We are a site-services contractor and clear footpaths, yards and loading bays at our customers' plants.
We want a six-wheel, radio-controlled snow plow robot that our own workshop can build and repair.

1. Volume is ten machines a year. Aim for 9,000 euros each in parts and labour, without handset and charger.
2. It must pass a 1.2 m gate. It clears a path at least 0.8 m wide, also with the blade angled to throw snow aside, and its tyres stay in that path.
3. For transport, with the blade raised and straight, it fits a van bay 1.6 m long and 0.75 m high. Unladen mass is under 170 kg.
4. It pushes with 700 N in short bursts and drives at 1.8 m/s or more on the level.
5. It carries 68 kg on top. Our salt boxes clamp to two 38.1 mm T-slot rails with 8.1 mm slots, 318 mm between centres.
6. The lowered blade follows humps and dips of 50 mm without the driver's help, and survives striking a fixed edge 40 mm high.
7. With the blade raised, nothing but the tyres hangs lower than 90 mm.
8. Supply is 24 V, to suit our chargers. It runs two hours on a charge, from -25 to 40 °C, in salt and slush.
9. It stops when the radio is lost or a button on the machine is pressed. After the button, only a person at the machine can restart it.
10. Batteries come out without opening the electrics.

The workshop has milling, turning, sawing, laser cutting, bending, rolling, welding, powder coating and printing. Suppliers offer castings, forgings, mouldings, extrusions, gears, springs, rubber, circuit boards and standard parts.

## Design

**What the load asks of each wheel**

I estimate 140 kg unladen, so 208 kg with payload. A push of 700 N over six wheels of 165 mm radius is 700 / 6 × 0.165 = 19 N m each. Uneven ground can leave the laden machine on two wheels, with 208 × 9.81 / 2 = 1,020 N on each. If one skid of the angled blade rides up a kerb, it can tip the machine over its far tyres with 208 × 9.81 × 346 / (461 + 346) = 875 N.

**Six motors standing upright**

One motor a side with chains would need 58 N m from each motor, and chains to tension and guard in salt. One gearmotor per wheel needs none of that. A bought wheelchair unit (24 V, 250 W, 32:1) gives 14 N m rated and 45 N m peak at 127 rpm. So 700 N is a short-time load; 6 × 14 / 0.165 = 509 N can be held. Using a volume product here also serves the price.

The worm gear sets each motor square to its axle, so it can lie lengthwise or stand. Lying, its brushes, brake and cable would run at axle height, in the slush. So the motors stand upright outside the box, with the brushes 203 mm above the axle.

The tyre hangs 65 mm outboard of the outer output bearing. That bearing sees 1,020 × 134.6 / 69.2 = 1,980 N, against about 3.7 kN static for its size. Bending in the 17 mm shaft where the hub starts is 1,020 × 48 / 482 = 102 MPa, before the keyway's notch effect. A side scrub of 510 N at the ground adds 510 × 165 / 69.2 = 1,220 N and 510 × 165 / 482 = 175 MPa. The sums are 3.2 kN and 277 MPa, which leaves little to spare in the bearing. Shocks on the bearing and the shaft's fatigue at the keyway must be worked out before release; if either fails, the gearmotor needs a thicker shaft and larger bearings.

The gearbox reaches 48 mm below its axle. A 280 mm tyre would leave 84 mm of clearance, so I take 330 mm. The middle axle sits 8 mm lower than the outer ones. It takes most of the weight, and the corner tyres scrub lightly when the machine turns by driving its sides at different speeds.

**One box with two floors**

The body is a welded box, 888 × 284 × 364 mm. In 5 mm aluminium its main plates weigh about 18 kg; in 3 mm steel they would weigh 31 kg and need paint. I choose 5052, left bare. Motor plates 8 mm thick run through both side walls in half-laps, so wheel loads cross the box in one piece.

Batteries stand on the deck and leave through a rear door on a tray. Electrics sit on a shelf above, under a gasketed lid. Lead-acid batteries give off gas, so the shelf is welded all round and its cable holes have grommets. Three door slots give 7.7 cm² of outlet and two deck holes 7.6 cm² of inlet, against 6.7 cm² required.

The rails rest on three bent brackets a side, so payload goes into the walls and not the lid.

**Two hours, and a machine that stays stopped**

I take 400 W as the average, or 16.7 A. Two 12 V, 50 Ah blocks give about 36 Ah at that rate: 2.2 hours. Lithium would save weight, but costs more and needs heating before a cold charge. The price decides for lead-acid.

At 700 N each motor delivers 256 W and draws about 17 A at 63% efficiency. That is 51 A a side, on a 60 A channel. Each motor has its own 40 A breaker.

Stop button and key feed a self-holding relay. When it drops, the contactor opens and the spring brakes close; only the key's start position restores them. The control board opens the contactor and applies the brakes when the radio fails. Each brake holds 2 × 32 = 64 N m at its wheel, before gear losses. Motor cables enter the walls through M20 glands. The lift cable has a plug pair, so the actuator can be changed from outside.

**A blade that lifts but also floats**

An electric actuator with a self-locking screw holds the blade up without power. Blade and push frame need about 70 N m, or 490 N at its 144 mm lever; it gives 1,780 N.

Pinned directly, it would hold the blade rigidly over every hump. A slotted pin hole would need about 52 mm of slot, open to ice. Instead the actuator hangs from two hooks that can swing up 34 degrees. Their tails bear on a cross tube while the blade hangs. Once it lands, the last of the stroke lifts them to mid-travel, and the edge can rise 59 mm or fall 64 mm. The skids touch first and rise 52 mm; with hooks that stop at 33 degrees it would be 49 mm, just short of the 50 mm asked.

**Angling, and giving way**

The blade is 1,016 mm wide, of 4 mm S355 rolled to 386 mm radius. The curve makes it over a hundred times as stiff along its width as a flat sheet, so it needs no ribs. It swivels 25 degrees each way on an M12 bolt in a bronze sleeve, locked by a sprung pin. A full push at the blade's end puts 700 × 508 / 105 = 3.4 kN on that pin.

A skid load of 875 N, 464 mm off centre, pries the swivel plate against the push deck's edge, 66 mm out: 875 × (464 - 66) / 66 = 5.3 kN in the bolt. The deck is 10 mm thick, because this pull bends it between the arms.

A rigid blade would pass a kerb strike into the frame; a shear pin would end the shift. So the blade hinges back on two lugs against two springs. They hold 2 × 270 × 0.112 = 60 N m. Less 8 N m from the blade's own weight, at 126 mm, it trips at just over 400 N on the edge. At 65 degrees the edge stands 47 mm above the ground.

**Getting the push into a thin wall**

The plow hangs on two lugs of a nose plate, screwed to the front wall. A push of 700 N acts 156 mm below the middle of the lug bolts. A screwed-out foot 87 mm below them bears on the nose plate and takes 700 × 156 / 87 = 1,260 N, so the push doesn't twist the lugs. Four M10 bolts and the lift plug release the whole plow from the lugs.

**Plate work for ten machines**

Ten a year pays for no moulds or dies. Nearly everything I make is laser-cut plate, some of it bent or rolled. Tabs, slots and half-laps locate the box for welding. The plow is S355, powder coated after welding. Hubs, sleeves and the lock pin are turned.

**Building and servicing it**

Weld the box; fit nose plate, glands and electrics; then rails, gearmotors, hubs and wheels. Bolt on the plow mount, push frame, actuator and blade, and hook on the springs with a puller. The battery tray, door and lid come last. To change batteries, open two latches, lift the door off, unplug, undo two wing screws and pull the tray out.

**Check against the brief**

- Price: not costed; parts and labour must be added up against the 9,000 euros before release. Bought gearmotors, lead-acid batteries and plate work serve it.
- Gate: met, 1,016 mm. Cleared path: met, 921 mm with the blade angled; it reaches at least 408 mm each side of centre, the tyres 346 mm.
- Van bay: met, 1,426 mm long and 646 mm high.
- Mass: estimated at 140 kg; to be weighed.
- Push: the motors give 700 N in bursts. Grip must be 0.51 unladen or 0.34 laden, so on snow it may need payload. Bare tyres on packed snow give only about 0.2 to 0.3, so there the push is missed: the wheels need chains and, as these give only roughly 0.4, the machine needs its payload or as much ballast. Two chains, each about 10 mm high, don't pass in the 345 - 330 = 15 mm between the tyres, so the axles must move apart; the room beside the motor plates has to be worked out. To be tested, unladen and laden.
- Speed: met, 2.2 m/s by wheel speed.
- Payload and rails: 68 kg is included in the wheel loads and the rail sizes are met; a loaded run is to be tested.
- Humps and dips: with the blade straight, dips are met, as the skids fall 61 mm. Humps aren't shown: the skids rise 52 mm as drawn, but 49 mm if the hooks stop one degree early. Humps and dips are both missed at the trailing end of an angled blade, which moves only about 20 mm each way. Longer arms wouldn't cure that, as the leading skid lands first in a dip. Each push arm must become two parallel links, so that both ends move alike, and the hooks must swing further; lengths and angles are to be worked out, within the 1,600 - 1,426 = 174 mm left in the van bay and with the actuator's load and stroke checked again.
- Fixed edge: the blade clears 47 mm; the blow at speed is to be tested.
- Clearance: met with the blade straight, 109 mm. Missed with it angled: the trailing skid hangs at about 40 mm, so travel with it straight until the parallel links lift that skid to 90 mm.
- Supply: met, 24 V. Two hours: not shown even when warm and with new batteries, as the 2.2 hours rest on my assumed 400 W, which must be measured at work; worn to 80% of their capacity, they last 1.7 hours. Missed at -25 °C, where about one hour remains. Twice the battery would bring the machine to 140 + 29 = 169 kg, so I ask the buyer: may a second charged tray, kept warm until two people swap it in on the job, make up the two hours in frost and with worn blocks? Worn, the cold tray and the warm one give about 0.8 × 1 + 1.7 = 2.5 hours. At 40 °C the drive controller's heat in its closed bay is still to be worked out.
- Salt and slush: to be tested. The plow pivots are greased but unsealed and need regular care.
- Stopping and restart: provided; to be tested with the wheels raised.
- Battery change: met, as the loaded tray, 212 × 183 mm, passes the 224 × 190 mm hatch below the electrics' shelf.

Two more points stay open. The skids hold the edge about 6 mm off the ground, which spares paving but leaves a skin of snow. I ask the buyer whether it may stay; if not, the blade needs a rubber edge. A low, hard ridge can trip the blade before 700 N is reached, if its force acts more than about 74 mm below the hinge. To hold 700 N at the edge, the springs must give 700 × 0.126 + 8 = 96 N m instead of 60, and the kerb strike be reckoned anew.

**Next**

The model below has none of this yet. All four items hold up its release.

1. Redraw the blade's lift and float.
2. Settle the grip on snow.
3. Get the buyer's answer on the batteries and the skin of snow.
4. Work out price, trip springs, wheel shafts and bearings, and the controller's heat.

design.py (build123d, millimetres) builds the pieces and their assembly, and ends with product, the parts list, where each made piece names the folder of its shop programs. Its other words: bodies: what moves as one, the first standing still; joins: how the copies of a body hold; joints: a tree, each at 0 in the pose drawn; stops: copies that meet at the end of a range; loops: pins that close a linkage; couples: gears, screws, belts and cables; rolls: how it runs on the floor; springs: their two ends; cables: drawn only; order: each copy with the way it comes from, and how far; show: about six seconds of the product at work; along: threaded on before the wire is fixed; carries: the load of its use; yearly: how many are made in a year; spec: the ratings, loads, sizes and flows of such a product; drives: what moves each axis; tools: tool points with their payload; unit: two parts of one bought reducer or screw. Part 1 of 4:

FILE: design.py
"""Six-wheel radio-controlled snow plow robot. The nose points to -x, the left side to -y."""
from functools import cache
from math import asin, atan2, cos, degrees, dist, radians, sin, tan

from build123d import *


# Stock
SKIN, PLATE, HEAVY = 3, 5, 6
FOAM, GASKET = 3, 2  # closed-cell EPDM as cut and as squeezed
SLOT_PLAY = 0.2
CLEAR = {3: 3.2, 4: 4.5, 6: 6.6, 8: 9, 10: 11, 12: 13}

# Box
BOX_FRONT, BOX_REAR, BOX_HALF, BOX_BOTTOM, BOX_TOP = -402, 486, 142, 191, 555
WALL_TOP, INSIDE = BOX_TOP - HEAVY, BOX_HALF - PLATE
CORNER_LAP = PLATE / 2  # the rest of each corner takes the weld
DECK_TOP, DECK_TABS, DECK_TAB = 274, (-340, -62, 338), 60
SHELF_TOP, SHELF_TABS, SHELF_TAB = 469, (-305, 0, 305), 20
HALF_LAP_Z = 230
LID_X, LID_LENGTH, LID_WIDTH, LID_RIM, LID_EDGE, LID_SPACER_D = 39, 850, 258, 22, 11, 8
LID_SCREWS = [(LID_X + i * (LID_LENGTH - 2 * LID_EDGE) / 6, s * (LID_WIDTH / 2 - LID_EDGE)) for i in range(-3, 4) for s in (-1, 0, 1) if s or abs(i) == 3]
LID_TOP = BOX_TOP + GASKET + SKIN
HATCH_HALF, HATCH_TOP, DOOR_LAP = 112, SHELF_TOP - PLATE, 16  # battery hatch
DOOR_X, LATCH_X, LATCH_Z, LATCH_STUD = BOX_REAR + GASKET, 445, 467, 13
DOOR_BACK = DOOR_X + HEAVY
DOOR_FOOT_Z, DOOR_TAB, DOOR_TILT, NOTCH_DEPTH = 236, 12, 12, 16  # the door swings on its foot, below its gasket
VENT_SLOT, VENT_PITCH, VENT_Z, HOOD_WIDTH, HOOD_OUT, HOOD_DROP, AIR_INLET = (44, 6), 54, 456, 170, 22, 26, 22  # EN 62485 asks 6.7 cm2 in and out for these batteries
GLAND_Z, GLAND_BEHIND, ENCODER_GLAND_X, GLAND_THREAD, GLAND_HOLE = 497, 86, -66, 20, 20.4
STOP_GLAND_X, SWITCH_X, SOCKET_X, VENT_X = 220, 150, 272, -118  # on the right wall
ANTENNA_X, ANTENNA_Y, ANTENNA_Z = -170, 0, 503  # one on the right wall and one on the rear wall
LIFT_GLAND, EARTH_STUD, PLUG_AT, PLUG_LENGTH = (50, 386), (0, 505), (-421, 64, 471), 46

# Rails: 15-series T-slot profile, 8.1 slot
RAIL, RAIL_FRONT, RAIL_LENGTH, RAIL_Y, RAIL_BOTTOM = 38.1, -391, 878, 159, 561
RAIL_SLOT, RAIL_LIP, RAIL_FLOOR, RAIL_BORE, RAIL_GROOVES = 8.1, 4, 11.5, 6.7, (8.5, 13)
RAIL_TOP = RAIL_BOTTOM + RAIL
BRACKET_TOP, BRACKET_OUT, BRACKET_LEG, BRACKET_ANGLE = 34, 36, 74, 71
STOP_BUTTON, STOP_SCREWS, STOP_TRAVEL, STOP_THREAD = (138, 208), (112, 174), 4, 14
STOP_BOX, STOP_BOX_WALL, STOP_OUTLET = (56, 42, 48), 2.5, (-9, -22)

# Running gear: 13 x 5.00-6 tiller wheels
PITCH, TYRE_R, TYRE_Y, LUGS = 345, 165, 291, 15
AXLES = (-PITCH, 0, PITCH)
AXLE_DROP = 8  # the middle wheels stand lower and take most of the weight, so that the corner tyres scrub lightly in a turn
AXLE_Z = TYRE_R + AXLE_DROP  # under load the middle tyres flatten by the drop and all six touch; they are drawn round
AXLE_HEIGHTS = (AXLE_Z, TYRE_R, AXLE_Z)
WHEEL_BOLTS, WHEEL_PCD, RIM_DISC = 5, 98, 6
WHEEL_TURN, TYRE_TURN = (4, 184, 130), (15, 4, 4)
SHAFT_D, KEY, KEY_LENGTH, KEY_SEAT, KEYWAY_TO, HUB_WASHER = 17, 5, 32, 3, 10.8, 4  # DIN 6885 key
HUB_START, HUB_D, HUB_FLANGE_D, HUB_FLANGE, HUB_LENGTH, HUB_RECESS_D, HUB_RECESS, HUB_FILLET = 52, 38, 116, 8, 56, 26, 9, 2
MOTOR_Y, MOTOR_X, MOTOR_D = 191, -9, 66
HUB_FACE = TYRE_Y - MOTOR_Y - RIM_DISC / 2 - HUB_START
SHAFT_END = HUB_START + HUB_LENGTH - HUB_RECESS - 1
CAN_Z, BAND_Z, CAP_Z, MOTOR_TOP, BRUSH_Z = 86, 187, 220, 252, 203
LEAD_Z, ENCODER_LEAD_Z, LEAD_TURN, BRAKE_R, LEAD_D, ENCODER_LEAD_D, LEAD_SEAL = 231, 243.5, 40, 27, 8, 4, 1.5
CAP_SCREW_R, CAP_SCREW_TURN, CAP_SCREW, CAP_SCREW_SEAT = 24.5, 28, 20, MOTOR_TOP - 1.7
CAN_WALL = 5  # it carries the magnets' flux
CASE_R, CASE_HALF, CASE_WALL, CASE_BACK, CASE_TOP = 48, 34, 4, 52, 71
LAYSHAFT, WORM_RATIO, SPUR_RATIO = (21, 45), 8, 4
MOUNT_X, MOUNT_T, MOUNT_TOP, MOUNT_HALF, GUSSET_LENGTH = 58, 8, 291, 225, 70
LOWER_GUSSET_Z = 197
MOUNT_HOLES = [(y, z) for y in (-21, 21) for z in (-33, 58)]

# Plow mount, as (x, z) or (y, z) on the robot
NOSE_BOLTS = [(s * y, z) for y, z in ((113, 386), (80, 308), (80, 223)) for s in (-1, 1)]
CLINCH_HOLE = 10.5  # for self-clinching nuts M8
NOSE_X, CHEEK_Y, CHEEK_SLOT = BOX_FRONT - PLATE, 125, 8
CHEEK_BOLTS, CHEEK_PLAY = ((-424, 354), (-424, 230)), 0.5  # set back, so that the nose lugs clear the cross tube's weld
NOSE_LUG_Y = CHEEK_Y - CHEEK_PLAY - HEAVY
MOUNT_FACE = Plane((-484, 0, 363)).rotated((0, -10, 0))  # where the tower bolts to the cheeks
FLANGE_HEIGHT, FLANGE_BEND, FLANGE_BOLTS = 112, 7.5, ((160, -24), (160, -94))
SETBACK = FLANGE_BEND + PLATE
CROSS_TUBE, CROSS_TUBE_TOP, TUBE_WALL, TUBE_DRAIN = 40, 8, 3, 5
TOWER_Y, TOWER_PLATE_X, THRUST_Z, THRUST_FOOT = 105, -524, 205, 36
TOWER_TUBE, TOWER_TUBE_Z = 30, 238
LIFT_STOP_Z = 197  # the tower plate's edge over the push arms
HOOK_PIVOT, HOOK_EYE, HOOK_GAP, FLOAT = (-476, 401), (-560, 436), 21, 34
HOOK_SLEEVE_D, HOOK_SLEEVE_BORE, HOOK_LUG_Y, PIN_HOLE, PIN_SHOULDER = 15.7, 10.5, 16.5, 6.3, 32
HOOK_SLEEVE_LENGTH, HOOK_HOLE = 2 * (HOOK_LUG_Y + PLATE), 16
LIFT_PIVOT, LIFT = (-503, 173), 15

# Push frame, swivel and blade, as (x, z) from the lift pivot with the blade on the ground
SLEEVE_D, PIVOT_HOLE, SPACER_D, SPACER_LENGTH, BUSH_BORE, BUSH_EDGE = 17.7, 18, 19, 12, 12.5, 0.3
PLAY, ARM_PLAY, FORK_PLAY = 0.6, 1.5, 1  # on each side of the sector plate, a push arm and a trip lug
SWIVEL_SLEEVE, LIFT_SLEEVE, TRIP_SLEEVE = HEAVY + 2 * PLAY, HEAVY + 2 * ARM_PLAY, 3 * HEAVY + 2 * FORK_PLAY
ARM_HEIGHT, ARM_DROP, ARM_STRAIGHT, ARM_BEND, ARM_ANGLE, ARM_SLANT = 32, 6, 88, 9, 25, 125
ROD_PIN, SWIVEL_X, SWIVEL, SWIVEL_STOP, STOP_R, STOP_PIN_D = (-141, 35), -228, 25, 25.3, 50, 10
PUSH_DECK_T, SWIVEL_SLEEVE_D, SWIVEL_HOLE = 10, 24.7, 25  # the swivel takes the robot's weight when one skid rides up a kerb
PUSH_DECK_TOP = -ARM_DROP - ARM_HEIGHT / 2
PUSH_DECK_Z = PUSH_DECK_TOP - PUSH_DECK_T
SECTOR_Z = PUSH_DECK_Z - PLAY - HEAVY
LOCK_R, LOCK_AT, LOCK_PIN_D, LOCK_STEM_D, LOCK_BODY, LOCK_NOSE, LOCK_LIFT = 105, 28, 16, 8, 22, 9, 10
BARREL_D, BARREL_HEIGHT, BARREL_SPIGOT, BARREL_GUIDE, BARREL_ROOM, BARREL_MOUTH = 26, 58, 22, 16.3, 14, 10
SPRING_SEAT, LOCK_TOP, STOP_PIN_LENGTH, STOP_PIN_EDGE = BARREL_HEIGHT - 6, BARREL_HEIGHT + 14, PUSH_DECK_T + 10, 0.5
LOCK_SPRING_D, LOCK_SPRING_WIRE, LOCK_SPRING_COILS, LOCK_SPRING_FREE, LOCK_SPRING_LENGTH = 13, 1.2, 9, 42, SPRING_SEAT - LOCK_BODY
SWIVEL_TUBE, SWIVEL_TUBE_X, SWIVEL_TUBE_LENGTH, TUBE_NOTCH = 30, -268, 372, 31  # the notch takes tube at the upper limit of EN 10219
TRIP_OUT, TRIP_Y, TRIP, TRIP_BOSS, TRIP_FOOT, SPRING_ANCHOR = 30, 168, 65, 17, 32, (-200, 30)  # a full trip lifts the edge 40
TRIP_STOP_Y, TRIP_STOP_FACE, HINGE_ARC = 113, (6.5, 9.5), 13  # degrees about the blade's centre from the bracket's bolts
SPRING_WIRE, SPRING_D, SPRING_COILS, SPRING_LOOP, SPRING_CONE = 5, 44, 23, 25, 12
BLADE_WIDTH, BLADE_T, BLADE_R, BLADE_CORNER, BLADE_CENTRE = 1016, 4, 386, 3, (-732, -91)
BLADE_BACK = BLADE_R + BLADE_T
BLADE_EDGE, BLADE_TOP, BLADE_ARCH = -10, 44, 14  # degrees about the centre, and the rise of the top edge
BRACKET_AT, BRACKET_BOLT, BRACKET_WIDTH, OVAL_HEIGHT = 8, 34, 112, 48
EYE_AT, EYE_OUT, SKID_AT, SKID_Y, SKID_BOLT, SKID_WIDTH = 32.5, 26, -7.7, 464, 25, 84

# Lift actuator, from its upper eye
HEAD_TOP, HEAD_SEAM, HEAD_BOTTOM, LIFT_MOTOR_X, LIFT_TUBE_END = -15, -30, -75, -36, -175
STROKE_IN, STROKE_LANDED, STROKE_OUT, FLOAT_LEVEL = 10, 40, 65, FLOAT / 2  # once the blade has landed, the rest of the stroke lifts the hooks to the middle of their float

# Batteries, and the electrics on the shelf as (x, y): all
BATTERY, BATTERY_CASE, BATTERY_PITCH, BATTERY_POLE, STRAP = (165, 197, 170), 158, 166, (57.5, 75), 25  # 50 Ah block with M6 inserts
TRAY_X, TRAY_HALF, TRAY_SIDE, TRAY_LIP, TRAY_SLOT_Z, TRAY_EDGE_Z, TRAY_EAR = 200, 166, 99, 70, 18, 32, 200
GRIP_Z, GRIP_OUT, GRIP_SLOT, GUIDE_T, GUIDE_Y, GUIDE_WIDTH = 60, 54, (100, 28), 8, 106, 20
TRAY_STOP_X = TRAY_X - TRAY_HALF - 2 * SKIN
TRAY_SCREWS, TRAY_CLINCH_HOLE = [(188, s * 88) for s in (-1, 1)], 8.7
MAIN_PLUG, MAIN_PLUG_X, MAIN_PLUG_Z, MAIN_PLUG_POLE, MAIN_PLUG_STUD = (25.4, 133, 55.6), 358, 353, 14, 38  # SB175 pair, mated, on the right wall beside the tray's way
CONTROLLER, CONTACTOR, FUSE_BLOCK, GROUND_BAR = (110, 0), (265, -30), (375, -70), (255, 55)
RETURN_DIODE, RESISTOR, RUN_RELAY = (380, -20), (380, 20), (385, 68)
BREAKERS, STRIPS = [(x, s * 62) for s in (-1, 1) for x in (-47, -10, 27)], [(-135, -68), (-135, 68)]
BOARD, LIFT_DRIVER, RECEIVER = (-275, -30), (-275, 62), (-125, 0)
GROMMETS, GROMMET_HOLE, SUPPLY_D = [(254, 118), (187, 118), (-340, 50)], 22, 11
BOARD_SIZE, BOARD_T, BOARD_INSET, STANDOFF = (104, 84), 1.6, 5, 10
BOARD_HOLES = [(i * (BOARD_SIZE[0] / 2 - BOARD_INSET), j * (BOARD_SIZE[1] / 2 - BOARD_INSET)) for i in (-1, 1) for j in (-1, 1)]
BOARD_PLUGS = {"supply": (-28, 34), "contactor": (14, 34), "brakes": (28, 34), "receiver": (45, -2), "drive": (26, -36), "lift": (10, -36), "left encoder": (-28, -36), "right encoder": (-9, -36)}
FEET = {"controller": [(i * 30, j * 52) for i in (-1, 1) for j in (-1, 1)], "contactor": [(0, -30), (0, 30)], "fuse block": [(-36, 0), (36, 0)], "ground bar": [(-68, 0), (68, 0)],
        "breaker": [(0, -18), (0, 18)], "strip": [(-48, 0), (48, 0)], "lift driver": [(-35, 0), (35, 0)], "diode": [(-28, 0), (28, 0)], "resistor": [(-20, -13), (20, 13)], "relay": [(-32, 0), (32, 0)]}
SHELF_SCREWS = [(x + u, y + v) for kind, places in (("controller", [CONTROLLER]), ("contactor", [CONTACTOR]), ("fuse block", [FUSE_BLOCK]), ("ground bar", [GROUND_BAR]), ("breaker", BREAKERS), ("strip", STRIPS),
                                                    ("lift driver", [LIFT_DRIVER]), ("diode", [RETURN_DIODE]), ("resistor", [RESISTOR]), ("relay", [RUN_RELAY])) for x, y in places for u, v in FEET[kind]]
STANDOFFS = [(BOARD[0] + u, BOARD[1] + v) for u, v in BOARD_HOLES]

# Standard screws and nuts: across flats, bolt head, nut, lock nut overall; washer bore, outside, thickness
HEX = {4: (7, 2.8, 3.2, 5), 5: (8, 3.5, 4.7, 6.2), 6: (10, 4, 5.2, 7), 8: (13, 5.3, 6.8, 9.2), 10: (16, 6.4, 8.4, 11.4), 12: (18, 7.5, 10.8, 14.4)}
WASHER = {5: (5.3, 10, 1), 10: (10.5, 20, 2), 12: (13, 24, 2.5)}

ON = (Align.CENTER, Align.CENTER, Align.MIN)
SIDES = (-1, 1)


# ---------------------------------------------------------------- sketches and features


def outline(*corners):
    """A sketch through corners (x, y) or (x, y, radius)."""
    points = [c[:2] for c in corners]
    area = sum(a[0] * b[1] - a[1] * b[0] for a, b in zip(points, points[1:] + points[:1]))
    with BuildSketch() as sketch:
        Polygon(*(points if area > 0 else points[::-1]), align=None)
        for x, y, radius in (c for c in corners if len(c) == 3):
            fillet(sketch.vertices().sort_by_distance((x, y, 0))[0], radius)
    return sketch.sketch


def both_sides(*corners):
    """The corners of one half, followed by their mirror images about x = 0."""
    return [*corners, *((-c[0], *c[1:]) for c in corners[::-1] if c[0])]


def holes(places, d):
    with Locations(*places):
        Circle(d / 2, mode=Mode.SUBTRACT)


def slots(places, width, height):
    with Locations(*places):
        Rectangle(width, height, mode=Mode.SUBTRACT)


def turned(*corners, mode=Mode.ADD):
    """Revolves a half section (radius, z) about Z."""
    revolve(Plane.XZ * outline(*corners), Axis.Z, mode=mode)


def rod(d, z0, z1, at=(0, 0), plane=Plane.XY, mode=Mode.ADD):
    """A round boss or bore from z0 to z1 along the plane's normal."""
    with Locations(plane * Pos(*at, min(z0, z1))):
        Cylinder(d / 2, abs(z1 - z0), align=ON, mode=mode)


def block(x0, x1, y0, y1, z0, z1, mode=Mode.ADD):
    with Locations(((x0 + x1) / 2, (y0 + y1) / 2, (z0 + z1) / 2)):
        Box(abs(x1 - x0), abs(y1 - y0), abs(z1 - z0), mode=mode)


def bend(plane, y0, y1, thickness, radius, angle):
    """Bends the sheet that ends on the plane's y axis, up for a positive angle, and gives the plane of the next flat."""
    end = Plane(plane.origin, x_dir=plane.y_dir, z_dir=plane.x_dir)
    axis = Axis(plane.from_local_coords((0, 0, thickness + radius if angle > 0 else -radius)), plane.y_dir * (-1 if angle > 0 else 1))
    revolve(end * outline((y0, 0), (y1, 0), (y1, thickness), (y0, thickness)), axis, abs(angle))
    return Plane(axis.position + (plane.origin - axis.position).rotate(Axis((0, 0, 0), axis.direction), abs(angle)),
                 x_dir=plane.x_dir.rotate(Axis((0, 0, 0), axis.direction), abs(angle)), z_dir=plane.z_dir.rotate(Axis((0, 0, 0), axis.direction), abs(angle)))


def polar(radius, angle, centre=(0, 0)):
    return centre[0] + radius * cos(radians(angle)), centre[1] + radius * sin(radians(angle))


def swung(point, centre, angle):
    """The point (x, z) after a turn about +y."""
    return polar(dist(point, centre), degrees(atan2(point[1] - centre[1], point[0] - centre[0])) - angle, centre)


def on_mount(x, z):
    """A point of the mounting face's frame, as (x, z) on the robot."""
    point = MOUNT_FACE.from_local_coords((x, 0, z))
    return point.X, point.Z


def at(point, way=(0, 0, 1), x=None):
    return Plane(point, x_dir=x or ((1, 0, 0) if abs(Vector(way).X) < 0.9 else (0, 1, 0)), z_dir=way).location


def lengthwise(y, thickness):
    """Places a plate drawn in (x, z) so that it fills the thickness from y outward."""
    return Pos(0, y + thickness * (y > 0), 0) * Plane.XZ.location


def crosswise(x):
    """Places a plate drawn in (y, z) so that it lies behind x."""
    return Pos(x, 0, 0) * Plane.YZ.location


# ---------------------------------------------------------------- welded box, 5052 aluminium


MOTOR_GLANDS = [x + GLAND_BEHIND for x in AXLES]
LATCH_HOLES = [(LATCH_X, LATCH_Z + s * LATCH_STUD) for s in SIDES]


def side_wall(side):
    with BuildPart() as wall:
        with BuildSketch():
            add(outline((BOX_FRONT + PLATE, BOX_BOTTOM), (BOX_REAR - PLATE, BOX_BOTTOM), (BOX_REAR - PLATE, WALL_TOP), (BOX_FRONT + PLATE, WALL_TOP)))
            slots([(x, DECK_TOP - PLATE / 2) for x in DECK_TABS], DECK_TAB + SLOT_PLAY, PLATE + SLOT_PLAY)
            slots([(x, SHELF_TOP - PLATE / 2) for x in SHELF_TABS], SHELF_TAB + SLOT_PLAY, PLATE + SLOT_PLAY)
            slots([(x + MOUNT_X + MOUNT_T / 2, BOX_BOTTOM) for x in AXLES], MOUNT_T + SLOT_PLAY, 2 * (HALF_LAP_Z - BOX_BOTTOM))
            holes([(x, GLAND_Z) for x in (*MOTOR_GLANDS, ENCODER_GLAND_X)], GLAND_HOLE)
            holes(LATCH_HOLES, 4)  # for self-clinching studs M4
            if side > 0:
                holes([(x, GLAND_Z) for x in (STOP_GLAND_X, SWITCH_X, SOCKET_X, VENT_X)], GLAND_HOLE)
                holes([(ANTENNA_X, ANTENNA_Z)], CLEAR[6])
                holes([(MAIN_PLUG_X - MAIN_PLUG_STUD, MAIN_PLUG_Z + s * MAIN_PLUG_POLE) for s in SIDES], 4)
        extrude(amount=PLATE)
    return wall.part


def make_left_wall():
    return side_wall(-1)


def make_right_wall():
    return side_wall(1)


def end_wall_outline():
    return outline(*both_sides((INSIDE + CORNER_LAP, BOX_BOTTOM), (INSIDE + CORNER_LAP, WALL_TOP)))


def make_front_wall():
    with BuildPart() as wall:
        with BuildSketch():
            add(end_wall_outline())
            holes(NOSE_BOLTS, CLINCH_HOLE)
            holes([LIFT_GLAND], GLAND_THREAD)  # tapped M20 x 1.5
            holes([EARTH_STUD], CLEAR[6])
        extrude(amount=PLATE)
    return wall.part


def hatch_outline(grow=0):
    return outline(*both_sides((HATCH_HALF + grow, DECK_TOP - grow, 6), (HATCH_HALF + grow, HATCH_TOP + grow, 6)))


def make_rear_wall():
    with BuildPart() as wall:
        with BuildSketch():
            add(end_wall_outline())
            add(hatch_outline(), mode=Mode.SUBTRACT)
            holes([(ANTENNA_Y, ANTENNA_Z)], CLEAR[6])
        extrude(amount=PLATE)
    return wall.part


def floor_outline(tabs, tab):
    with BuildSketch() as floor:
        add(outline((BOX_FRONT + PLATE, -INSIDE), (BOX_REAR - PLATE, -INSIDE), (BOX_REAR - PLATE, INSIDE), (BOX_FRONT + PLATE, INSIDE)))
        with Locations(*((x, 0) for x in tabs)):
            Rectangle(tab, 2 * BOX_HALF)
    return floor.sketch


def make_deck():
    with BuildPart() as deck:
        with BuildSketch():
            add(floor_outline(DECK_TABS, DECK_TAB))
            holes([(TRAY_X + x, y) for x, y in TRAY_SCREWS], TRAY_CLINCH_HOLE)
            holes([(BOX_FRONT + 30, s * (INSIDE - 25)) for s in SIDES], AIR_INLET)  # these drain the battery bay and let its air in
        extrude(amount=PLATE)
    return deck.part


def make_battery_tray():
    """Slides out through the hatch with both batteries strapped and wired on it, and is carried by the slots in its ends."""
    start, side_half, ear = 2 * SKIN, TRAY_HALF - 4, TRAY_LIP + 6
    with BuildPart() as tray:
        with BuildSketch():
            add(outline(*both_sides((TRAY_EAR, -TRAY_SIDE, 6), (TRAY_EAR, -ear, 6), (side_half, -ear), (side_half, -TRAY_LIP), (TRAY_HALF, -TRAY_LIP),
                                    (TRAY_HALF, TRAY_LIP), (side_half, TRAY_LIP), (side_half, ear), (TRAY_EAR, ear, 6), (TRAY_EAR, TRAY_SIDE, 6))))
            holes(TRAY_SCREWS, CLEAR[8])
        extrude(amount=SKIN)
        for s in SIDES:
            side = bend(Plane((0, s * TRAY_SIDE, 0), (0, s, 0), (0, 0, 1)), -side_half, side_half, SKIN, SKIN, 90)
            with BuildSketch(side):
                add(outline((0, -side_half), (TRAY_EDGE_Z - start, -side_half, 4), (TRAY_EDGE_Z - start, side_half, 4), (0, side_half)))
                with Locations(*((TRAY_SLOT_Z - start, k * BATTERY_PITCH / 2) for k in SIDES)):
                    SlotOverall(STRAP + 7, 5, rotation=90, mode=Mode.SUBTRACT)
            extrude(amount=SKIN)
            end, height = bend(Plane((s * TRAY_HALF, 0, 0), (s, 0, 0), (0, 0, 1)), -TRAY_LIP, TRAY_LIP, SKIN, SKIN, 90), GRIP_Z - 2 * start
            extrude(end * outline((0, -TRAY_LIP), (height, -TRAY_LIP), (height, TRAY_LIP), (0, TRAY_LIP)), SKIN)
            grip = bend(Plane(end.from_local_coords((height, 0, 0)), end.x_dir, end.z_dir), -TRAY_LIP, TRAY_LIP, SKIN, SKIN, -90)
            with BuildSketch(grip):
                add(outline((0, -TRAY_LIP), (GRIP_OUT, -TRAY_LIP, 16), (GRIP_OUT, TRAY_LIP, 16), (0, TRAY_LIP)))
                with Locations((8 + GRIP_SLOT[1] / 2, 0)):
                    SlotOverall(*GRIP_SLOT, rotation=90, mode=Mode.SUBTRACT)
            extrude(amount=SKIN)
    return tray.part


def make_tray_guide():
    """Lies on the deck beside the tray; its rear end leads the tray in."""
    end, outer = BOX_REAR - 14, GUIDE_Y + GUIDE_WIDTH
    with BuildPart() as guide:
        with BuildSketch():
            add(outline((TRAY_STOP_X, GUIDE_Y), (end - 52, GUIDE_Y, 40), (end, GUIDE_Y + 10, 3), (end, outer, 3), (TRAY_STOP_X, outer)))
        extrude(amount=GUIDE_T)
    return guide.part


def make_tray_stop():
    """Stands across the deck; the tray's front ears slide under it."""
    with BuildPart() as stop:
        with BuildSketch():
            add(outline(*both_sides((GUIDE_Y + GUIDE_WIDTH, 0), (GUIDE_Y + GUIDE_WIDTH, 25, 6))))
            slots([(y, 0) for _, y in TRAY_SCREWS], 30, 2 * (SKIN + 1))
        extrude(amount=PLATE)
    return stop.part


def make_shelf():
    with BuildPart() as shelf:
        with BuildSketch():
            add(floor_outline(SHELF_TABS, SHELF_TAB))
            holes(GROMMETS, GROMMET_HOLE)
            holes(SHELF_SCREWS, 4)
            holes(STANDOFFS, 3)
        extrude(amount=PLATE)
    return shelf.part


def lid_outline(shrink=0):
    with BuildSketch() as sketch:
        with Locations((LID_X, 0)):
            RectangleRounded(LID_LENGTH - 2 * shrink, LID_WIDTH - 2 * shrink, 6)
    return sketch.sketch


def make_top_frame():
    with BuildPart() as frame:
        with BuildSketch():
            with Locations(((BOX_FRONT + BOX_REAR) / 2, 0)):
                Rectangle(BOX_REAR - BOX_FRONT - 2 * CORNER_LAP, 2 * (BOX_HALF - CORNER_LAP))
            add(lid_outline(LID_RIM), mode=Mode.SUBTRACT)
            holes(LID_SCREWS, 4)
        extrude(amount=HEAVY)
    return frame.part


def make_lid():
    with BuildPart() as lid:
        with BuildSketch():
            add(lid_outline())
            holes(LID_SCREWS, CLEAR[4])
        extrude(amount=SKIN)
    return lid.part


def make_lid_gasket():
    with BuildPart() as gasket:
        with BuildSketch():
            add(lid_outline())
            add(lid_outline(LID_RIM), mode=Mode.SUBTRACT)
            holes(LID_SCREWS, LID_SPACER_D)
        extrude(amount=FOAM)
    return gasket.part


def motor_plate(axle_z):
    """Runs through both walls and carries a gearbox at each end."""
    foot, slot_in, slot_out = axle_z - CASE_R, INSIDE - SLOT_PLAY / 2, BOX_HALF + SLOT_PLAY / 2
    with BuildPart() as plate:
        with BuildSketch():
            add(outline(*both_sides((INSIDE - 10, BOX_BOTTOM, 10), (MOTOR_Y - CASE_HALF, foot, 8), (MOUNT_HALF, foot, 8), (MOUNT_HALF, MOUNT_TOP), (slot_out, MOUNT_TOP),
                                    (slot_out, HALF_LAP_Z), (slot_in, HALF_LAP_Z), (slot_in, DECK_TOP - PLATE))))
            holes([(s * MOTOR_Y + y, axle_z + z) for s in SIDES for y, z in MOUNT_HOLES], CLEAR[8])
        extrude(amount=MOUNT_T)
    return plate.part


def make_motor_plate():
    return motor_plate(AXLE_Z)


def make_middle_motor_plate():
    return motor_plate(AXLE_HEIGHTS[1])


def make_motor_gusset():
    with BuildPart() as gusset:
        with BuildSketch():
            add(outline((0, 0), (GUSSET_LENGTH, 0), (GUSSET_LENGTH, 8), (10, MOUNT_HALF - BOX_HALF), (0, MOUNT_HALF - BOX_HALF)))
        extrude(amount=PLATE)
    return gusset.part


def make_rail_bracket():
    half = BRACKET_TOP / 2
    with BuildPart() as bracket:
        with BuildSketch():
            Rectangle(BRACKET_TOP, BRACKET_OUT, align=(Align.CENTER, Align.MIN))
            holes([(0, RAIL_Y - BOX_HALF)], CLEAR[8])
        extrude(amount=SKIN)
        leg = bend(Plane((half, 0, 0)), 0, BRACKET_OUT, SKIN, 4, -BRACKET_ANGLE)
        extrude(leg * outline((0, 0), (BRACKET_LEG, 0), (BRACKET_LEG, 4), (15, BRACKET_OUT), (0, BRACKET_OUT)), SKIN)
        mirror(about=Plane.YZ)
    return bracket.part


def make_door_ear():
    """The tab at the door's foot drops into its notch, whose slant lets the door swing."""
    front, back, lip = DOOR_X - 1, 503, DOOR_FOOT_Z + NOTCH_DEPTH
    mouth = lip + DOOR_TAB + 6
    notch = [(back, lip, 2), (DOOR_BACK + NOTCH_DEPTH * tan(radians(DOOR_TILT + 1)), lip, 1), (DOOR_BACK, DOOR_FOOT_Z), (front, DOOR_FOOT_Z), (front, mouth, 2), (back, mouth, 2)]
    with BuildPart() as ear:
        with BuildSketch():
            add(outline((468, 300, 2), (477, 300, 2), (477, DOOR_FOOT_Z - 12, 2), (back, DOOR_FOOT_Z - 12, 6), *notch, (back, 358, 6), (480, 390, 2), (468, 390, 2)))
        extrude(amount=PLATE)
    return ear.part


def make_door():
    """Its slots let the batteries' gas out, just under the shelf."""
    half, tab, top = BOX_HALF - 0.5, DOOR_FOOT_Z + DOOR_TAB, HATCH_TOP + DOOR_LAP + 10
    with BuildPart() as door:
        with BuildSketch():
            add(outline(*both_sides((half + 12, DOOR_FOOT_Z, 2), (half + 12, tab, 2), (half, tab),
                                    (half, LATCH_Z - 5), (half + 20, LATCH_Z - 5, 2), (half + 20, LATCH_Z + 5, 2), (half, LATCH_Z + 5), (half, top, 6))))
            with Locations((0, VENT_Z)), GridLocations(VENT_PITCH, 0, 3, 1):
                SlotOverall(*VENT_SLOT, mode=Mode.SUBTRACT)
        extrude(amount=HEAVY)
    return door.part


def make_door_handle():
    """A hood over the door's slots, with room for the fingers under it."""
    half = HOOD_WIDTH / 2
    with BuildPart() as handle:
        extrude(outline((0, -half), (HOOD_OUT, -half), (HOOD_OUT, half), (0, half)), SKIN)
        skirt = bend(Plane((HOOD_OUT, 0, 0)), -half, half, SKIN, 4, -90)
        extrude(skirt * outline((0, -half), (HOOD_DROP, -half, 8), (HOOD_DROP, half, 8), (0, half)), SKIN)
    return handle.part


def make_door_gasket():
    with BuildPart() as gasket:
        with BuildSketch():
            add(hatch_outline(DOOR_LAP - 2))
            add(hatch_outline(), mode=Mode.SUBTRACT)
        extrude(amount=FOAM)
    return gasket.part


def rail_section():
    half, mouth = RAIL / 2, RAIL_SLOT / 2
    with BuildSketch() as section:
        RectangleRounded(RAIL, RAIL, 3)
        Circle(RAIL_BORE / 2, mode=Mode.SUBTRACT)
        tee = outline(*both_sides((mouth, half + 1), (mouth, half - RAIL_LIP), (10, half - RAIL_LIP, 0.8), (10, half - 6.5, 0.8), (5, half - RAIL_FLOOR, 1.5)))
        for turn in range(0, 360, 90):
            add(tee, rotation=turn, mode=Mode.SUBTRACT)
            for x in (s * groove for s in SIDES for groove in RAIL_GROOVES):
                add(outline((x - 0.5, half), (x, half - 0.4), (x + 0.5, half)), rotation=turn, mode=Mode.SUBTRACT)
    return section.sketch


def make_rail():
    with BuildPart() as rail:
        extrude(rail_section(), RAIL_LENGTH)
    return rail.part


def make_stop_plate():
    x, y = STOP_BUTTON
    with BuildPart() as plate:
        with BuildSketch():
            add(outline((STOP_SCREWS[0] - 26, RAIL_Y - 18, 2), (STOP_SCREWS[1] + 26, RAIL_Y - 18, 2), (x + 28, y + 24, 2), (x - 28, y + 24, 2)))
            holes([(u, RAIL_Y) for u in STOP_SCREWS], CLEAR[8])
            holes([STOP_BUTTON], 22.5)  # IEC 60947-5-1, 22 mm
        extrude(amount=SKIN)
    return plate.part


def make_hub():
    with BuildPart() as hub:
        neck, flange, recess = HUB_D / 2, HUB_FLANGE_D / 2, HUB_LENGTH - HUB_RECESS
        turned((SHAFT_D / 2 + 0.5, 0), (neck - 1, 0), (neck, 1), (neck, HUB_FACE - HUB_FLANGE, HUB_FILLET), (flange - 1, HUB_FACE - HUB_FLANGE), (flange, HUB_FACE - HUB_FLANGE + 1),
               (flange, HUB_FACE - 1), (flange - 1, HUB_FACE), (neck, HUB_FACE), (neck, HUB_LENGTH - 1), (neck - 1, HUB_LENGTH),
               (HUB_RECESS_D / 2, HUB_LENGTH), (HUB_RECESS_D / 2, recess), (SHAFT_D / 2, recess), (SHAFT_D / 2, 0.5))
        block(0, KEYWAY_TO, -KEY / 2, KEY / 2, 0, recess, mode=Mode.SUBTRACT)
        with PolarLocations(WHEEL_PCD / 2, WHEEL_BOLTS):
            Hole(4)
    return hub.part


# ---------------------------------------------------------------- plow mount, steel


def make_nose_plate():
    with BuildPart() as plate:
        with BuildSketch():
            add(outline(*both_sides((132, BOX_BOTTOM + 3, 8), (132, 404, 16), (96, 404, 16), (96, 368, 14), (0, 346, 200))))
            holes(NOSE_BOLTS, CLEAR[8])
        extrude(amount=PLATE)
    return plate.part


def make_nose_lug():
    """Its waist leaves room for the weld round the cross tube."""
    x, z = CHEEK_BOLTS[0]
    with BuildPart() as lug:
        with BuildSketch():
            add(outline((NOSE_X, 212), (NOSE_X, z + 12), (x - 12, z + 12, 10), (x - 12, z - 4, 6), (x - 8, z - 12, 6), (x - 8, z - 26, 6), (x - 15, z - 40, 6), (x - 15, 212, 10)))
            holes(CHEEK_BOLTS, CLEAR[10])
        extrude(amount=HEAVY)
    return lug.part


def flange_outline(start, inset=0):
    """An ear on the mounting face, from the end of its bend at y = start outward."""
    with BuildSketch() as ear:
        add(outline((0, 0), (178 - inset - start, 0, 30), (216 - inset - start, -70, 40), (200 - inset - start, -FLANGE_HEIGHT, 20), (0, -FLANGE_HEIGHT)))
        holes([(y - start, z) for y, z in FLANGE_BOLTS], CLEAR[10])
    return ear.sketch


def forward_edge(x, y):
    """The plane of a left-hand plate that runs forward to a bend line parallel to the mounting face, its underside at y."""
    return Plane(MOUNT_FACE.from_local_coords((x, y, 0)), x_dir=-MOUNT_FACE.x_dir, z_dir=(0, 1, 0))


@cache
def make_left_cheek():
    with BuildPart() as cheek:
        with BuildSketch(Plane.XZ.offset(CHEEK_Y)):
            add(outline(on_mount(SETBACK, 0), on_mount(SETBACK + 8, CROSS_TUBE_TOP + 3), (-450, 380, 6), (NOSE_X - 4, 366, 4), (NOSE_X - 4, 198, 4), (-438, 210, 10), on_mount(SETBACK, -FLANGE_HEIGHT)))
            holes(CHEEK_BOLTS[1:], CLEAR[10])
            with Locations(Vector(CHEEK_BOLTS[0]) - (CHEEK_SLOT / 2, 0)):
                SlotCenterToCenter(CHEEK_SLOT, CLEAR[10], mode=Mode.SUBTRACT)
        extrude(amount=PLATE)
        ear = bend(forward_edge(SETBACK, -CHEEK_Y - PLATE), -FLANGE_HEIGHT, 0, PLATE, FLANGE_BEND, -90)
        extrude(ear * flange_outline(CHEEK_Y + SETBACK, 14), PLATE)
    return cheek.part


def make_right_cheek():
    with BuildPart() as cheek:
        add(make_left_cheek())
        mirror(about=Plane.XZ, mode=Mode.REPLACE)
    return cheek.part


def square_tube(size, length, drain=False):
    with BuildPart() as tube:
        with BuildSketch():
            RectangleRounded(size, size, TUBE_WALL + 1)
            RectangleRounded(size - 2 * TUBE_WALL, size - 2 * TUBE_WALL, 1, mode=Mode.SUBTRACT)
        extrude(amount=length / 2, both=True)
        if drain:
            rod(TUBE_DRAIN, 0, -size, plane=Plane.XZ, mode=Mode.SUBTRACT)  # vents the tube while it is welded shut
    return tube.part


def make_cross_tube():
    return square_tube(CROSS_TUBE, 2 * CHEEK_Y, True)


def make_hook_lug():
    x, z = HOOK_PIVOT
    with BuildPart() as lug:
        with BuildSketch():
            add(outline(on_mount(-2, CROSS_TUBE_TOP), on_mount(CROSS_TUBE - 2, CROSS_TUBE_TOP), (x + 8, z + 18, 14), (x - 15, z + 18, 8)))
            holes([HOOK_PIVOT], HOOK_HOLE)
        extrude(amount=PLATE)
    return lug.part


def make_float_hook():
    """Its tail bears on the cross tube while the blade hangs; with the blade down it floats between its tail and its heel."""
    heel = [swung(on_mount(x, CROSS_TUBE_TOP), HOOK_PIVOT, -FLOAT) for x in (20, 30)]
    with BuildPart() as hook:
        with BuildSketch():
            with BuildLine():
                nose = ThreePointArc(polar(10, 130, HOOK_EYE), polar(10, 200, HOOK_EYE), polar(10, 290, HOOK_EYE))
                crown = ThreePointArc(nose @ 0, (-534, 454), (-504, 441))
                back = Polyline(crown @ 1, polar(15, 40, HOOK_PIVOT), heel[1], heel[0], on_mount(0, CROSS_TUBE_TOP + 8), on_mount(0, -CROSS_TUBE + 2), (-490, 322))
                tail = ThreePointArc(back @ 1, (-515, 344), (-526, 374))
                waist = Line(tail @ 1, (-521, 396))
                throat = ThreePointArc(waist @ 1, (-524, 419), (-543, 430))
                Line(throat @ 1, nose @ 1)
            make_face()
            holes([HOOK_EYE], PIN_HOLE)
            holes([HOOK_PIVOT], HOOK_HOLE)
        extrude(amount=PLATE)
    return hook.part


def make_hook_bridge():
    """Joins the two hooks' tails."""
    with BuildPart() as bridge:
        with BuildSketch():
            Rectangle(30, HOOK_GAP)
        extrude(amount=PLATE)
    return bridge.part


@cache
def make_left_tower_side():
    with BuildPart() as side:
        with BuildSketch(Plane.XZ.offset(TOWER_Y)):
            add(outline(on_mount(-SETBACK, 0), (-519, 356, 2), (-531, 163, 10), (-524, 132, 2), (*on_mount(-SETBACK, -212), 2)))
            holes([LIFT_PIVOT], CLEAR[12])
        extrude(amount=PLATE)
        root = Plane(MOUNT_FACE.from_local_coords((-SETBACK, -TOWER_Y, 0)), x_dir=MOUNT_FACE.x_dir, z_dir=(0, -1, 0))
        ear = bend(root, -FLANGE_HEIGHT, 0, PLATE, FLANGE_BEND, 90)
        extrude(ear * flange_outline(TOWER_Y + SETBACK), PLATE)
    return side.part


def make_right_tower_side():
    with BuildPart() as side:
        add(make_left_tower_side())
        mirror(about=Plane.XZ, mode=Mode.REPLACE)
    return side.part


def make_tower_plate():
    """When a snow bank pushes the raised blade up, the push arms stop on its notches before the hooks reach the actuator. Its front welds end 10 above them."""
    with BuildPart() as plate:
        with BuildSketch():
            add(outline(*both_sides((TOWER_Y - 20, 161, 3), (TOWER_Y - 20, LIFT_STOP_Z, 4), (TOWER_Y, LIFT_STOP_Z), (TOWER_Y, 316))))
            holes([(0, THRUST_Z)], CLEAR[12])
        extrude(amount=PLATE)
    return plate.part


def make_tower_bar():
    with BuildPart() as bar:
        with BuildSketch():
            with Locations((0, THRUST_Z - 9)):
                RectangleRounded(2 * (TOWER_Y - 26), 56, 3)
            holes([(0, THRUST_Z)], CLEAR[12])
        extrude(amount=HEAVY)
    return bar.part


def make_tower_tube():
    """Keeps the tower from twisting when one end of the blade is loaded."""
    return square_tube(TOWER_TUBE, 2 * TOWER_Y, True)


def bush(d, length, bore=BUSH_BORE):
    with BuildPart() as part:
        Cylinder(d / 2, length, align=ON)
        Hole(bore / 2)
        chamfer(part.edges().filter_by(GeomType.CIRCLE).group_by(SortBy.RADIUS)[-1], BUSH_EDGE)
    return part.part


def make_pivot_sleeve():
    return bush(SLEEVE_D, LIFT_SLEEVE)


def make_swivel_sleeve():
    return bush(SWIVEL_SLEEVE_D, SWIVEL_SLEEVE)


def make_trip_sleeve():
    """Goes through both ears once the lug is between them, and keeps the bolt from closing the fork."""
    return bush(SLEEVE_D, TRIP_SLEEVE)


def make_pivot_spacer():
    return bush(SPACER_D, SPACER_LENGTH)


def make_hook_sleeve():
    return bush(HOOK_SLEEVE_D, HOOK_SLEEVE_LENGTH, HOOK_SLEEVE_BORE)


# ---------------------------------------------------------------- push frame, swivel and blade, steel


@cache
def make_left_push_arm():
    """From its pivot forward along x, with y up and z inward."""
    half = ARM_HEIGHT / 2
    low, high = -ARM_DROP - half, half - ARM_DROP
    with BuildPart() as arm:
        with BuildSketch():
            add(outline((0, -half), (ARM_STRAIGHT, low), (ARM_STRAIGHT, high), (0, half)))
            Circle(half)
            holes([(0, 0)], PIVOT_HOLE)
        extrude(amount=HEAVY)
        slant = bend(Plane((ARM_STRAIGHT, 0, 0)), low, high, HEAVY, ARM_BEND, ARM_ANGLE)
        extrude(slant * outline((0, low), (ARM_SLANT, low), (ARM_SLANT, high), (0, high)), HEAVY)
    return arm.part


def make_right_push_arm():
    with BuildPart() as arm:
        add(make_left_push_arm())
        mirror(about=Plane.XZ, mode=Mode.REPLACE)
    return arm.part


STOP_PINS = [(SWIVEL_X, s * STOP_R) for s in SIDES]
LOCK = polar(LOCK_R, LOCK_AT, (SWIVEL_X, 0))


def make_push_deck():
    with BuildPart() as deck:
        with BuildSketch():
            add(outline((-ARM_STRAIGHT - 4, -108, 2), (-ARM_STRAIGHT - 4, 108, 2), (SWIVEL_X + 35, 66, 40), (SWIVEL_X - 34, 66, 30), (SWIVEL_X - 34, -66, 30), (SWIVEL_X + 35, -66, 40)))
            holes([(SWIVEL_X, 0)], CLEAR[12])
            holes([LOCK], BARREL_SPIGOT + SLOT_PLAY)
            holes(STOP_PINS, STOP_PIN_D + 0.2)
        extrude(amount=PUSH_DECK_T)
    return deck.part


def make_rod_lug():
    x, z = ROD_PIN
    with BuildPart() as lug:
        with BuildSketch():
            add(outline((x - 16, PUSH_DECK_TOP), (x + 34, PUSH_DECK_TOP), (x + 9, z + 9, 9), (x - 10, z + 9, 9)))
            holes([ROD_PIN], PIN_HOLE)
        extrude(amount=PLATE)
    return lug.part


def make_stop_pin():
    with BuildPart() as pin:
        Cylinder(STOP_PIN_D / 2, STOP_PIN_LENGTH, align=ON)
        chamfer(pin.edges().filter_by(GeomType.CIRCLE), STOP_PIN_EDGE)
    return pin.part


def make_lock_barrel():
    """Stands in the push deck; the step in its bore ends the pin's lift."""
    spigot, guide, room, mouth = BARREL_SPIGOT / 2, BARREL_GUIDE / 2, BARREL_ROOM / 2, BARREL_MOUTH / 2
    with BuildPart() as barrel:
        turned((guide, 0.5), (guide + 0.5, 0), (spigot - 0.5, 0), (spigot, 0.5), (spigot, PUSH_DECK_T), (BARREL_D / 2, PUSH_DECK_T), (BARREL_D / 2, BARREL_HEIGHT - 1), (BARREL_D / 2 - 1, BARREL_HEIGHT),
               (mouth, BARREL_HEIGHT), (mouth, SPRING_SEAT), (room, SPRING_SEAT), (room, LOCK_BODY + LOCK_LIFT), (guide, LOCK_BODY + LOCK_LIFT))
    return barrel.part


def make_lock_pin():
    body, stem = LOCK_PIN_D / 2, LOCK_STEM_D / 2
    with BuildPart() as pin:
        turned((0, -LOCK_NOSE), (body - 1.5, -LOCK_NOSE), (body, 1.5 - LOCK_NOSE), (body, LOCK_BODY), (stem, LOCK_BODY), (stem, LOCK_TOP - 0.8), (stem - 0.8, LOCK_TOP), (0, LOCK_TOP))
    return pin.part


def make_lock_spring():
    with BuildPart() as spring:
        Cylinder(LOCK_SPRING_D / 2, LOCK_SPRING_LENGTH, align=ON)  # as fitted; its coils are drawn as a tube
        Hole(LOCK_SPRING_D / 2 - LOCK_SPRING_WIRE)
    return spring.part


def make_sector_plate():
    front = SWIVEL_TUBE_X - SWIVEL_X - 8
    rim = [(*polar(LOCK_R + 24, LOCK_AT + turn), radius) for turn, radius in ((-39, 20), (-13, 80), (13, 80), (39, 20))]
    with BuildPart() as plate:
        with BuildSketch():
            add(outline((front, -100, 3), (front + 22, -100, 6), (10, -72, 30), (60, -62, 45), *rim, (front + 22, 100), (front, 100, 3)))
            holes([(0, 0)], SWIVEL_HOLE)
            holes([polar(LOCK_R, LOCK_AT + turn) for turn in (-SWIVEL, 0, SWIVEL)], LOCK_PIN_D + 0.8)
            for middle in (90, 270):  # the stop pins run in these
                with BuildLine(mode=Mode.PRIVATE) as way:
                    CenterArc((0, 0), STOP_R, middle - SWIVEL_STOP + 0.3, 2 * SWIVEL_STOP - 0.6)
                SlotArc(way.edges()[0], STOP_PIN_D + 0.6, mode=Mode.SUBTRACT)
        extrude(amount=HEAVY)
    return plate.part


def make_swivel_washer():
    with BuildPart() as washer:
        with BuildSketch():
            Circle(22)
            holes([(0, 0)], CLEAR[12])
        extrude(amount=PLATE)
    return washer.part


def make_swivel_tube():
    return square_tube(SWIVEL_TUBE, SWIVEL_TUBE_LENGTH)


SWIVEL_TUBE_AT = (SWIVEL_TUBE_X, SECTOR_Z - SWIVEL_TUBE / 2)
TRIP_PIVOT, HINGE_BACK = polar(BLADE_BACK + TRIP_OUT, BRACKET_AT, BLADE_CENTRE), BLADE_BACK + PLATE


def tube_notch():
    """Open below, so that the plate drops onto the swivel tube."""
    slots([(SWIVEL_TUBE_X, SECTOR_Z - TUBE_NOTCH)], TUBE_NOTCH, 2 * TUBE_NOTCH)


def make_swivel_ear():
    """The tripped blade lands on its rear leg; its back stays under the stretched spring."""
    (x, z), (u, w), (a, b), r = SWIVEL_TUBE_AT, TRIP_PIVOT, SPRING_ANCHOR, TRIP_BOSS
    leg = x + TUBE_NOTCH / 2 + 14
    with BuildPart() as ear:
        with BuildSketch():
            add(outline((u, w + r), (u, w - r), (x - 24, z), (x, z), (x, z - 40), (leg, z - 40), (leg + 6, z, 40), polar(r, -25, SPRING_ANCHOR), polar(r, 170, SPRING_ANCHOR), (a - 22, b - 30, 8), (x + 12, w + r, 20)))
            with Locations(TRIP_PIVOT, SPRING_ANCHOR):
                Circle(r)
            tube_notch()
            holes([swung(BLADE_CENTRE, TRIP_PIVOT, -TRIP)], 2 * HINGE_BACK)
            holes([TRIP_PIVOT, SPRING_ANCHOR], PIVOT_HOLE)
        extrude(amount=HEAVY)
    return ear.part


def make_trip_stop():
    """The springs hold the blade upright against it."""
    (x, z), (u, w) = SWIVEL_TUBE_AT, TRIP_PIVOT
    low, high = (polar(HINGE_BACK - 1, BRACKET_AT + turn, BLADE_CENTRE) for turn in TRIP_STOP_FACE)
    with BuildPart() as stop:
        with BuildSketch():
            add(outline(high, low, (u + 20, w + 22, 20), (x - 26, z, 3), (x + 28, z - 8, 3), (x + 28, z + 24, 20), (x, z + 62, 40)))
            tube_notch()
            holes([BLADE_CENTRE], 2 * HINGE_BACK)
        extrude(amount=HEAVY)
    return stop.part


def rolled(radius, thickness, start, end, width):
    """A strip rolled about Y between two angles."""
    with BuildSketch(Plane.XZ) as section:
        with BuildLine():
            inner, outer = (CenterArc((0, 0), r, start, end - start) for r in (radius, radius + thickness))
            Line(inner @ 0, outer @ 0)
            Line(inner @ 1, outer @ 1)
        make_face()
    extrude(section.sketch, width / 2, both=True)


def radial(angle, radius=0, y=0):
    """A plane square to the blade's radius at that angle; its normal points backward, its x along the blade."""
    (x, z), (u, w) = polar(radius, angle), polar(1, angle)
    return Plane((x, y, z), x_dir=(0, 1, 0), z_dir=(u, 0, w))


BRACKET_BOLTS = [s * TRIP_Y + k * BRACKET_BOLT for s in SIDES for k in SIDES]
SKID_BOLTS = [s * SKID_Y + k * SKID_BOLT for s in SIDES for k in SIDES]
BLADE_HOLES = [(y, BRACKET_AT) for y in BRACKET_BOLTS] + [(y, SKID_AT) for y in SKID_BOLTS] + [(s * TRIP_Y, EYE_AT) for s in SIDES]


def make_blade():
    half, arch = BLADE_WIDTH / 2, degrees(BLADE_ARCH / BLADE_R)
    with BuildPart() as blade:
        rolled(BLADE_R, BLADE_T, BLADE_EDGE, BLADE_TOP + arch + 1, BLADE_WIDTH)
        with BuildSketch(radial(BLADE_TOP + arch / 2, BLADE_R - 10)):
            with BuildLine():
                ThreePointArc((-half, -BLADE_ARCH / 2), (0, BLADE_ARCH / 2), (half, -BLADE_ARCH / 2))
                Polyline((half, -BLADE_ARCH / 2), (half + 5, -BLADE_ARCH / 2), (half + 5, 30), (-half - 5, 30), (-half - 5, -BLADE_ARCH / 2), (-half, -BLADE_ARCH / 2))
            make_face()
        extrude(amount=20, mode=Mode.SUBTRACT)
        fillet([e for e in blade.edges() if e.length < BLADE_T + 0.5], BLADE_CORNER)  # so that the corners don't cut
        for y, angle in BLADE_HOLES:
            rod(CLEAR[10], -2, BLADE_T + 2, plane=radial(angle, BLADE_R, y), mode=Mode.SUBTRACT)
    return blade.part


def rolled_plate(blank, radius, thickness):
    """A small blank rolled about X to lie on the blade; the middle of its hollow face is the origin."""
    with BuildPart() as plate:
        extrude(blank, thickness + 1, both=True)
        for r, mode in ((radius + thickness, Mode.INTERSECT), (radius, Mode.SUBTRACT)):
            rod(2 * r, -BRACKET_WIDTH, BRACKET_WIDTH, (0, -radius), Plane.YZ, mode)
    return plate.part


def oval_outline():
    with BuildSketch() as oval:
        with BuildLine():
            for s in SIDES:
                ThreePointArc((-68, 0), (0, s * OVAL_HEIGHT / 2), (68, 0))
        make_face()
        fillet(vertices(), 15)
        holes([(s * BRACKET_BOLT, 0) for s in SIDES], CLEAR[10])
    return oval.sketch


def make_oval_plate():
    return rolled_plate(oval_outline(), BLADE_R - BLADE_T, BLADE_T)

def make_hinge_plate():
    """Backs the blade where it bears on the trip stop and on the ears."""
    with BuildPart() as plate:
        rolled(BLADE_BACK, PLATE, BRACKET_AT - HINGE_ARC, BRACKET_AT + HINGE_ARC, BRACKET_WIDTH)
        fillet([e for e in plate.edges() if e.length < PLATE + 0.5], 2 * BLADE_CORNER)
        for s in SIDES:
            rod(CLEAR[10], -2, PLATE + 2, plane=radial(BRACKET_AT, BLADE_BACK, s * BRACKET_BOLT), mode=Mode.SUBTRACT)
    return plate.part


def make_trip_lug():
    foot = polar(HINGE_BACK - 2, BRACKET_AT, BLADE_CENTRE)
    with BuildPart() as lug:
        with BuildSketch():
            add(outline(polar(TRIP_FOOT, BRACKET_AT + 90, foot), polar(TRIP_BOSS, BRACKET_AT + 64, TRIP_PIVOT), polar(TRIP_BOSS, BRACKET_AT - 64, TRIP_PIVOT), polar(TRIP_FOOT, BRACKET_AT - 90, foot)))
            with Locations(TRIP_PIVOT):
                Circle(TRIP_BOSS)
            holes([BLADE_CENTRE], 2 * HINGE_BACK)  # its foot fits the hinge plate
            holes([TRIP_PIVOT], PIVOT_HOLE)
        extrude(amount=HEAVY)
    return lug.part


def make_skid():
    """Drawn from its bolt line; the sole lies level on the ground with the blade down."""
    half, turn = SKID_WIDTH / 2, 90 - SKID_AT
    bolt_height = LIFT_PIVOT[1] - AXLE_DROP + polar(BLADE_BACK, SKID_AT, BLADE_CENTRE)[1]
    leg = bolt_height / sin(radians(turn)) - 2 * BLADE_T * tan(radians(turn / 2))
    with BuildPart() as skid:
        with BuildSketch():
            add(outline((-16, -half, 4), (leg, -half), (leg, half), (-16, half, 4)))
            holes([(0, s * SKID_BOLT) for s in SIDES], CLEAR[10])
        extrude(amount=BLADE_T)
        sole = bend(Plane((leg, 0, 0)), -half, half, BLADE_T, BLADE_T, turn)
        extrude(sole * outline((0, -half), (30, -half), (30, half), (0, half)), BLADE_T)
        tip = bend(Plane(sole.from_local_coords((30, 0, 0)), sole.x_dir, sole.z_dir), -half, half, BLADE_T, BLADE_T, 36)
        extrude(tip * outline((0, -half), (32, -half, 5), (32, half, 5), (0, half)), BLADE_T)
    return skid.part


def make_control_board():
    with BuildPart() as board:
        with BuildSketch():
            Rectangle(*BOARD_SIZE)
            holes(BOARD_HOLES, CLEAR[3])
        extrude(amount=BOARD_T)
    return board.part


# ---------------------------------------------------------------- standard parts


def hexagon(flats, z0, z1):
    """A hexagon with its corners turned off at both ends."""
    corner, edge = flats / 2 / cos(radians(30)), 0.06 * flats
    with BuildPart() as head:
        with BuildSketch(Plane.XY.offset(z0)):
            RegularPolygon(flats / 2, 6, major_radius=False)
        extrude(amount=z1 - z0)
        turned((0, z0), (flats / 2 - 0.1, z0), (corner + 0.1, z0 + edge), (corner + 0.1, z1 - edge), (flats / 2 - 0.1, z1), (0, z1), mode=Mode.INTERSECT)
    return head.part


def shank(d, length):
    turned((0, 0), (d / 2, 0), (d / 2, 0.5 - length), (d / 2 - 0.5, -length), (0, -length))


def hex_socket(flats, top, depth):
    with BuildSketch(Plane.XY.offset(top)) as socket:
        RegularPolygon(flats / 2, 6, major_radius=False)
    extrude(socket.sketch, -depth, mode=Mode.SUBTRACT)


@cache
def make_hex_bolt(d, length):
    with BuildPart() as bolt:
        add(hexagon(HEX[d][0], 0, HEX[d][1]))
        shank(d, length)
    return bolt.part


@cache
def make_nut(d, lock=True):
    flats, _, height, overall = HEX[d]
    with BuildPart() as nut:
        add(hexagon(flats, 0, height))
        if lock:
            turned((0, height), (0.47 * flats, height), (0.4 * flats, overall), (0, overall))
        Hole(d / 2)
    return nut.part


@cache
def ring(bore, d, height):
    with BuildPart() as part:
        turned((bore / 2, 0), (d / 2, 0), (d / 2, height), (bore / 2, height))
    return part.part
